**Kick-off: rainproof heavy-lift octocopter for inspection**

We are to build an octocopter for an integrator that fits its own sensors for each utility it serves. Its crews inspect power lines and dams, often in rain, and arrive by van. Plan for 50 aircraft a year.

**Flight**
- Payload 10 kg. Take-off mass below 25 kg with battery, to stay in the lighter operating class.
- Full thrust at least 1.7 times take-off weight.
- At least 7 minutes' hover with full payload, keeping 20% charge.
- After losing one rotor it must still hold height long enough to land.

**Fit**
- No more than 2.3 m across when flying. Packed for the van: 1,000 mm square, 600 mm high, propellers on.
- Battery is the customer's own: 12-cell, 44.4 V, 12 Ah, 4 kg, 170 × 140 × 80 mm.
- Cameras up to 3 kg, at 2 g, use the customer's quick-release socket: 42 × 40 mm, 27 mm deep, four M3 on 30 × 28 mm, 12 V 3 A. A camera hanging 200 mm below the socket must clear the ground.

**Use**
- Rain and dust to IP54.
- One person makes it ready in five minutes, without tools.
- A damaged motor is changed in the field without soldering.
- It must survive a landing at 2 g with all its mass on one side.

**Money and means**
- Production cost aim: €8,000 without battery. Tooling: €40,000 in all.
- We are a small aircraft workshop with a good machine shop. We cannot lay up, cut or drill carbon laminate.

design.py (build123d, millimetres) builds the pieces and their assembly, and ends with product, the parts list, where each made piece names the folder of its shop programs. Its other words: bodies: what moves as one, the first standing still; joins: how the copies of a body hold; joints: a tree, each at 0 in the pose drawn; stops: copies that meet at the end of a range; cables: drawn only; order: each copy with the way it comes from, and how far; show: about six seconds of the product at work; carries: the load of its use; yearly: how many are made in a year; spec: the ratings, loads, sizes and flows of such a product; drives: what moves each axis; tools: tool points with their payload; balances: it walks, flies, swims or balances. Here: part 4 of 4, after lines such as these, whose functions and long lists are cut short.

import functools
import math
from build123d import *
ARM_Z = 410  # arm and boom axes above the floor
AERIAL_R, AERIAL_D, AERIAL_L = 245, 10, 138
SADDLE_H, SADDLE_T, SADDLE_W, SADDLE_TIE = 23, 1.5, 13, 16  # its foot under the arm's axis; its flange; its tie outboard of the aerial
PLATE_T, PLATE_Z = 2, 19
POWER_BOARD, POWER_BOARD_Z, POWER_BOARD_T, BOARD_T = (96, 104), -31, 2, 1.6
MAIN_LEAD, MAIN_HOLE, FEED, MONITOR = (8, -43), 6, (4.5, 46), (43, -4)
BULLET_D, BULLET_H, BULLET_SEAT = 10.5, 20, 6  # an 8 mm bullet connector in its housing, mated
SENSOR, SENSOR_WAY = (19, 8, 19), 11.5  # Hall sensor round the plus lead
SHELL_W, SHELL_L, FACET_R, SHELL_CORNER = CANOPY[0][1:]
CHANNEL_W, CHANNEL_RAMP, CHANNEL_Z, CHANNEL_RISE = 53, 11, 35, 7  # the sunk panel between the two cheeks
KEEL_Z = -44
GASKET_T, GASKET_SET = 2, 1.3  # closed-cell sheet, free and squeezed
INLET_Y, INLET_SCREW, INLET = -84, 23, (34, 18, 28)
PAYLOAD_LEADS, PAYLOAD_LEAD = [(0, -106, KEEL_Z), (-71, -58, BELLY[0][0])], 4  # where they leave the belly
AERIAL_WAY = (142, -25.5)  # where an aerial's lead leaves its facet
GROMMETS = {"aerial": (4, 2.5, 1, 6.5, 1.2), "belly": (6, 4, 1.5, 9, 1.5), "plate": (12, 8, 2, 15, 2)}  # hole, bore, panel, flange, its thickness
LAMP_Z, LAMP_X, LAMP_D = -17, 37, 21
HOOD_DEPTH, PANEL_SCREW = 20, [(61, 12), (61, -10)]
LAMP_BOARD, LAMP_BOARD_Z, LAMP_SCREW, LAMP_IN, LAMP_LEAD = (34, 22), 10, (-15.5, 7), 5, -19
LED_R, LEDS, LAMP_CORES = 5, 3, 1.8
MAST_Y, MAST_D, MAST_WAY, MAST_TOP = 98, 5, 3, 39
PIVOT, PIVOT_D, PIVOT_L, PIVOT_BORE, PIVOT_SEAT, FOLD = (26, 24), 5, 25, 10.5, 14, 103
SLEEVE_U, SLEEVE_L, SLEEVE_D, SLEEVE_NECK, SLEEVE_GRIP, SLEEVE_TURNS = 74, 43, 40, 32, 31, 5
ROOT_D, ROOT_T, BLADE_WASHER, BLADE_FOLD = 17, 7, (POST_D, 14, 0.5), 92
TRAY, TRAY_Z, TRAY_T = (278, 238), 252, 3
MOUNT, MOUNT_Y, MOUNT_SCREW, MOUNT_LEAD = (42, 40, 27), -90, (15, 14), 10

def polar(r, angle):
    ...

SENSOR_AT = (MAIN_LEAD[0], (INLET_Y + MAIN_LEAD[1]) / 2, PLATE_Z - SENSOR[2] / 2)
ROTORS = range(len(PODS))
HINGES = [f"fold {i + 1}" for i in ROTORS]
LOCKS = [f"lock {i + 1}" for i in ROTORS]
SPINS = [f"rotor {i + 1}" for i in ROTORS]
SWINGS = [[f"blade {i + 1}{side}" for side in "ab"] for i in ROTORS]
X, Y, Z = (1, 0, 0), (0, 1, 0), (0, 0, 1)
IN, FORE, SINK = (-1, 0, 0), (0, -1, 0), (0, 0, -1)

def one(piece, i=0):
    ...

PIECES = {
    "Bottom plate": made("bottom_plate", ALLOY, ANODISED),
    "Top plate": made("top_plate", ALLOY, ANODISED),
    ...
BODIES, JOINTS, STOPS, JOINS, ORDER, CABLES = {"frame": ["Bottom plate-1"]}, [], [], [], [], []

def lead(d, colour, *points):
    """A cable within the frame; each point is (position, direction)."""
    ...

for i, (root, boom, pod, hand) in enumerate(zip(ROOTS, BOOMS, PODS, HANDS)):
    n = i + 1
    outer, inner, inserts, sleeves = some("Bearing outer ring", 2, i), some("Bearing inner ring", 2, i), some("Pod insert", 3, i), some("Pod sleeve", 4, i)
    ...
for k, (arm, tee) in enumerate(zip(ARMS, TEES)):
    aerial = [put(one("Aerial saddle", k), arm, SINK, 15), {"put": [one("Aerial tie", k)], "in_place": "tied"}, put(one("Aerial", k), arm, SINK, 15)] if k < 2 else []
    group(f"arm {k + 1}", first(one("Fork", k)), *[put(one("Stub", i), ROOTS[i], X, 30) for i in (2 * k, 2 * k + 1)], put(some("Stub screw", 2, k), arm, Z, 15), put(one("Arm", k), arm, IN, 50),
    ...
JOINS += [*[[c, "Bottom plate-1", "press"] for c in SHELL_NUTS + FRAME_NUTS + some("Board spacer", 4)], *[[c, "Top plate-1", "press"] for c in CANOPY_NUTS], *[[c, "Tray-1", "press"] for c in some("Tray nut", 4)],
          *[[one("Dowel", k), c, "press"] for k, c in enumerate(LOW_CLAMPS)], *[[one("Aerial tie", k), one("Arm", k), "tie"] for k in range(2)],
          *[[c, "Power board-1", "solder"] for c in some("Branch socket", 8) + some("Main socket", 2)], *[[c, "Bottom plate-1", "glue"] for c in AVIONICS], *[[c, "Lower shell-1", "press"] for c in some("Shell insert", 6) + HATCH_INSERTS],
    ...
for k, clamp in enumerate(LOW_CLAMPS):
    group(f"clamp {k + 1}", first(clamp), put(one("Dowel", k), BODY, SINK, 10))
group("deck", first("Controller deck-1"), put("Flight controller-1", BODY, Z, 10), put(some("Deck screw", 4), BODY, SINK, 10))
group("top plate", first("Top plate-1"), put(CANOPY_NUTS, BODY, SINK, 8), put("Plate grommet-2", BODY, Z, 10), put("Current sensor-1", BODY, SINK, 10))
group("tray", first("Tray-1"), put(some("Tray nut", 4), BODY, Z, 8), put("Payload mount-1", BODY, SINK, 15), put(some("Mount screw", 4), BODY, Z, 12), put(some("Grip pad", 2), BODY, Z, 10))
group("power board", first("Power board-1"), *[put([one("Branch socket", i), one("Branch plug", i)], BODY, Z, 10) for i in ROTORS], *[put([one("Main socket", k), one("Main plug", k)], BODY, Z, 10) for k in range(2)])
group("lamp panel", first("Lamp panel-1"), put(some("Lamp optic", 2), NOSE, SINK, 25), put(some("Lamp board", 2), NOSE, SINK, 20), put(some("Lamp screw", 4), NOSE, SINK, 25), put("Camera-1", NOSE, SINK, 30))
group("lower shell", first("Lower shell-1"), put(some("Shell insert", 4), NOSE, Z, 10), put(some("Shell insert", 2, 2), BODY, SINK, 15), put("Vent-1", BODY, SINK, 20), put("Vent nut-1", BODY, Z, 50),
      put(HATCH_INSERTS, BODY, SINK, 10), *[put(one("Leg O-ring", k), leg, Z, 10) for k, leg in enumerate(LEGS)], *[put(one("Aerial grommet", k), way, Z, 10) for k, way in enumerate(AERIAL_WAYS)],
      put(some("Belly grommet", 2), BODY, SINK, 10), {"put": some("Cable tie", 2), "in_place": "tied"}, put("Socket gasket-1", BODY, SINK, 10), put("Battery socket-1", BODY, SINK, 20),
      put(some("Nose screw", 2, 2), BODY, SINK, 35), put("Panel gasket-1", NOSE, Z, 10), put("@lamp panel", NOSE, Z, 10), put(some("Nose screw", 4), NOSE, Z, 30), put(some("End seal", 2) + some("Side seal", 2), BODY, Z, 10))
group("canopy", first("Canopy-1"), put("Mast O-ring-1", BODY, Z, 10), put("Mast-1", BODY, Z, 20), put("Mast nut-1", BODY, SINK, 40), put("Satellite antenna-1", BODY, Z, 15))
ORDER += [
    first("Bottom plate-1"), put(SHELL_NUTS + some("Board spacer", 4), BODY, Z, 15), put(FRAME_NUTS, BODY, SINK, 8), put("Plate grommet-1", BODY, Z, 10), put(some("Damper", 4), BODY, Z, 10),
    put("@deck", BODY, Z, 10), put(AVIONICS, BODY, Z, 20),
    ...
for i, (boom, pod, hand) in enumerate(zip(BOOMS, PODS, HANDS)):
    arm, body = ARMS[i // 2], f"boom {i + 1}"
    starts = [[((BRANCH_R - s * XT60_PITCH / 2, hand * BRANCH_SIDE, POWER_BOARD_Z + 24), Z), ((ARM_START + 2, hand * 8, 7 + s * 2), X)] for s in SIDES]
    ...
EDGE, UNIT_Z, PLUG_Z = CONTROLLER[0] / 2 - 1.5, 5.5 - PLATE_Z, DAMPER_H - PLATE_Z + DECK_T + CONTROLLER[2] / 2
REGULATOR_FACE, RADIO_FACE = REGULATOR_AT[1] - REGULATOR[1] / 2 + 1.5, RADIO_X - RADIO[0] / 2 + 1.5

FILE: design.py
for s, colour in ((1, "red"), (-1, "black")):
    x, feed = s * MAIN_LEAD[0], LAMP_X + LAMP_LEAD
    lead(6.5, colour, ((x, INLET_Y, KEEL_Z + 5), Z), ((x, INLET_Y, POWER_BOARD_Z + BULLET_H), Z), ((x, *SENSOR_AT[1:]), Y), ((x, MAIN_LEAD[1], POWER_BOARD_Z + BULLET_H), SINK))
    for t, core in ((1, "red"), (-1, "black")):
        lead(1.6, core, ((s * FEED[0] + t * 1.25, FEED[1], POWER_BOARD_Z), Z), ((s * 7 + t * 1.25, REGULATOR_FACE, UNIT_Z), Y))
        lead(1.4, core, ((s * 1.5 - 14, REGULATOR_FACE, UNIT_Z + t), FORE), ((s * 5 - 8, 30, 13 + t), FORE), ((s * 21, -58, 10 + t), FORE), ((s * feed, -116, LAMP_Z + 2 + t), FORE),
             ((s * feed, -SHELL_L - GASKET_SET - LAMP_BOARD_Z, LAMP_Z + s * t * LAMP_CORES), FORE))
        lead(1.6, core, ((s * RADIO_FACE, t, UNIT_Z), (-s, 0, 0)), ((s * 38, t, PLUG_Z), (-s, 0, 0)), ((s * EDGE, t, PLUG_Z), (-s, 0, 0)))
    lead(1.6, "white", ((s * RADIO_FACE, 3, UNIT_Z), (-s, 0, 0)), ((s * 38, 3, PLUG_Z), (-s, 0, 0)), ((s * EDGE, 3, PLUG_Z), (-s, 0, 0)))
    lead(1.6, colour, ((14 + s, REGULATOR_FACE, UNIT_Z), FORE), ((8 + s, 38, PLUG_Z), FORE), ((6 + s, EDGE, PLUG_Z), FORE))
    lead(GROMMETS["aerial"][1], "black", ((s * RADIO_FACE, 7, UNIT_Z), (-s, 0, 0)), ((s * 49, 6, -PLATE_Z - 1), SINK), ((s * 60, 14, -35), (s, 1, 0)), ((s * 75, 70, -32), (s * 0.6, 1, 0)),
         *[((*polar(AERIAL_WAY[0] + r, 90 - s * 45), AERIAL_WAY[1]), (s, 1, 0)) for r in (-8, 8)], ((*polar(AERIAL_R - AERIAL_D / 2, 90 - s * 45), -SADDLE_H - 3), (s, 1, 0)))
lead(2, "white", ((SENSOR_AT[0] + 7, SENSOR_AT[1] + SENSOR[1] / 2, 3), Y), ((14, -38, PLUG_Z), Y), ((12, -EDGE, PLUG_Z), Y))
lead(1.6, "white", ((-5, REGULATOR_FACE, UNIT_Z + 1), FORE), ((-9, 38, PLUG_Z), FORE), ((-10, EDGE, PLUG_Z), FORE))
lead(2, "white", ((*MONITOR, POWER_BOARD_Z), Z), ((*MONITOR, -8), Z), ((32, -5, PLUG_Z), IN), ((EDGE, -5, PLUG_Z), IN))
lead(2.6, "black", ((0, MAST_Y, CHANNEL_Z + MAST_TOP), SINK), ((0, MAST_Y, PLATE_Z - 4), SINK), ((12, MAST_Y, 3), X), ((28, 80, 3), FORE), ((8, 62, 6), IN), ((-22, 50, 6), FORE),
     ((0, 34, PLUG_Z), FORE), ((0, EDGE, PLUG_Z), FORE))  # its slack lets the canopy lift until the plug can be reached

lead(2, "yellow", ((0, -SHELL_L - GASKET_SET - HOOD_DEPTH + 14, LAMP_Z), Y), ((0, -120, LAMP_Z + 1), Y), ((-14, -80, 8), Y), ((-30, -30, 14), (-1, 1, 0)), ((-54, -7, -2), (-0.6, 0.2, -1)), ((-RADIO_FACE, -7, UNIT_Z), IN))
MOUNT_TOP = TRAY_Z + 5 - ARM_Z
lead(PAYLOAD_LEAD, "black", ((-8, REGULATOR_FACE, UNIT_Z), FORE), ((-4, 28, 14), FORE), ((-15, -60, 14), FORE), ((-8, -94, 8), (0.6, -1, -0.4)), *[((*PAYLOAD_LEADS[0][:2], z), SINK) for z in (3 - PLATE_Z, KEEL_Z - 8)], ((-8, -92, -112), (0, 0.4, -1)),
     ((2, MOUNT_Y + MOUNT_LEAD, MOUNT_TOP), SINK))
lead(PAYLOAD_LEAD, "grey", ((-EDGE, -6, PLUG_Z), IN), ((-34, -6, PLUG_Z), IN), ((-52, -5, -17), SINK), ((-58, -22, -36), (-0.3, -1, 0)), ((-68, -46, -32), (-0.3, -1, 0)), *[((*PAYLOAD_LEADS[1][:2], z), SINK) for z in (-42, -54)],
     ((-38, -76, -98), (1, -0.2, -1)), ((-2, MOUNT_Y + MOUNT_LEAD, MOUNT_TOP), SINK))

FOLDED = FOLD - 19  # the outer boom of each side, which lies beside the inner one
product = {
    "name": "Rainproof heavy-lift octocopter",
    "yearly": 50,
    "pieces": PIECES,
    "bodies": BODIES,
    "joins": JOINS,
    "joints": JOINTS,
    "stops": STOPS,
    "drives": [{"joint": SPINS[i], "by": [one("Stator", i), one("Magnet ring", i)], "rated": 0.79, "peak": 1.68, "speed": 5100 * 6, "brake": False} for i in ROTORS],
    "tools": [{"on": "Tray-1", "at": [0, 0, TRAY_Z], "payload_kg": 10}],
    "balances": True,
    "cables": CABLES,
    "order": ORDER,
    "carries": [{"on": ["Tray-1"], "newtons": 140}],  # 10 kg of payload and a 4 kg pack
    "show": [
        {"move": {name: FOLD for name in HINGES[0::2]}, "seconds": 0.6},
        {"move": {name: FOLDED for name in HINGES[1::2]}, "seconds": 0.6},
        {"move": {name: 0 for name in HINGES[1::2]}, "seconds": 0.6},
        {"move": {name: 0 for name in HINGES[0::2]}, "seconds": 0.6},
        {"move": {name: 360 * SLEEVE_TURNS for name in LOCKS}, "seconds": 0.7},
        {"move": {name: BLADE_FOLD for pair in SWINGS for name in pair}, "seconds": 0.7},
        {"light": True, "seconds": 0.3},
        {"move": {name: 2160 for name in SPINS}, "seconds": 2.5, "steady": True},
    ],
    "spec": {
        "grams": 8910,  # 8.8 kg and the two load straps
        "volts": 44.4, "watts": 2900, "ip": 54,
        "loads": [{"on": "Bell-1", "newtons": 64, "way": list(Z)}, {"joint": SPINS[0], "newton_metres": 1.68},  # a rotor at full throttle
                  {"on": "Payload mount-1", "newtons": 60, "way": list(SINK)}],  # a 3 kg gimbal at 2 g; heavier loads are strapped to the tray
    },
}
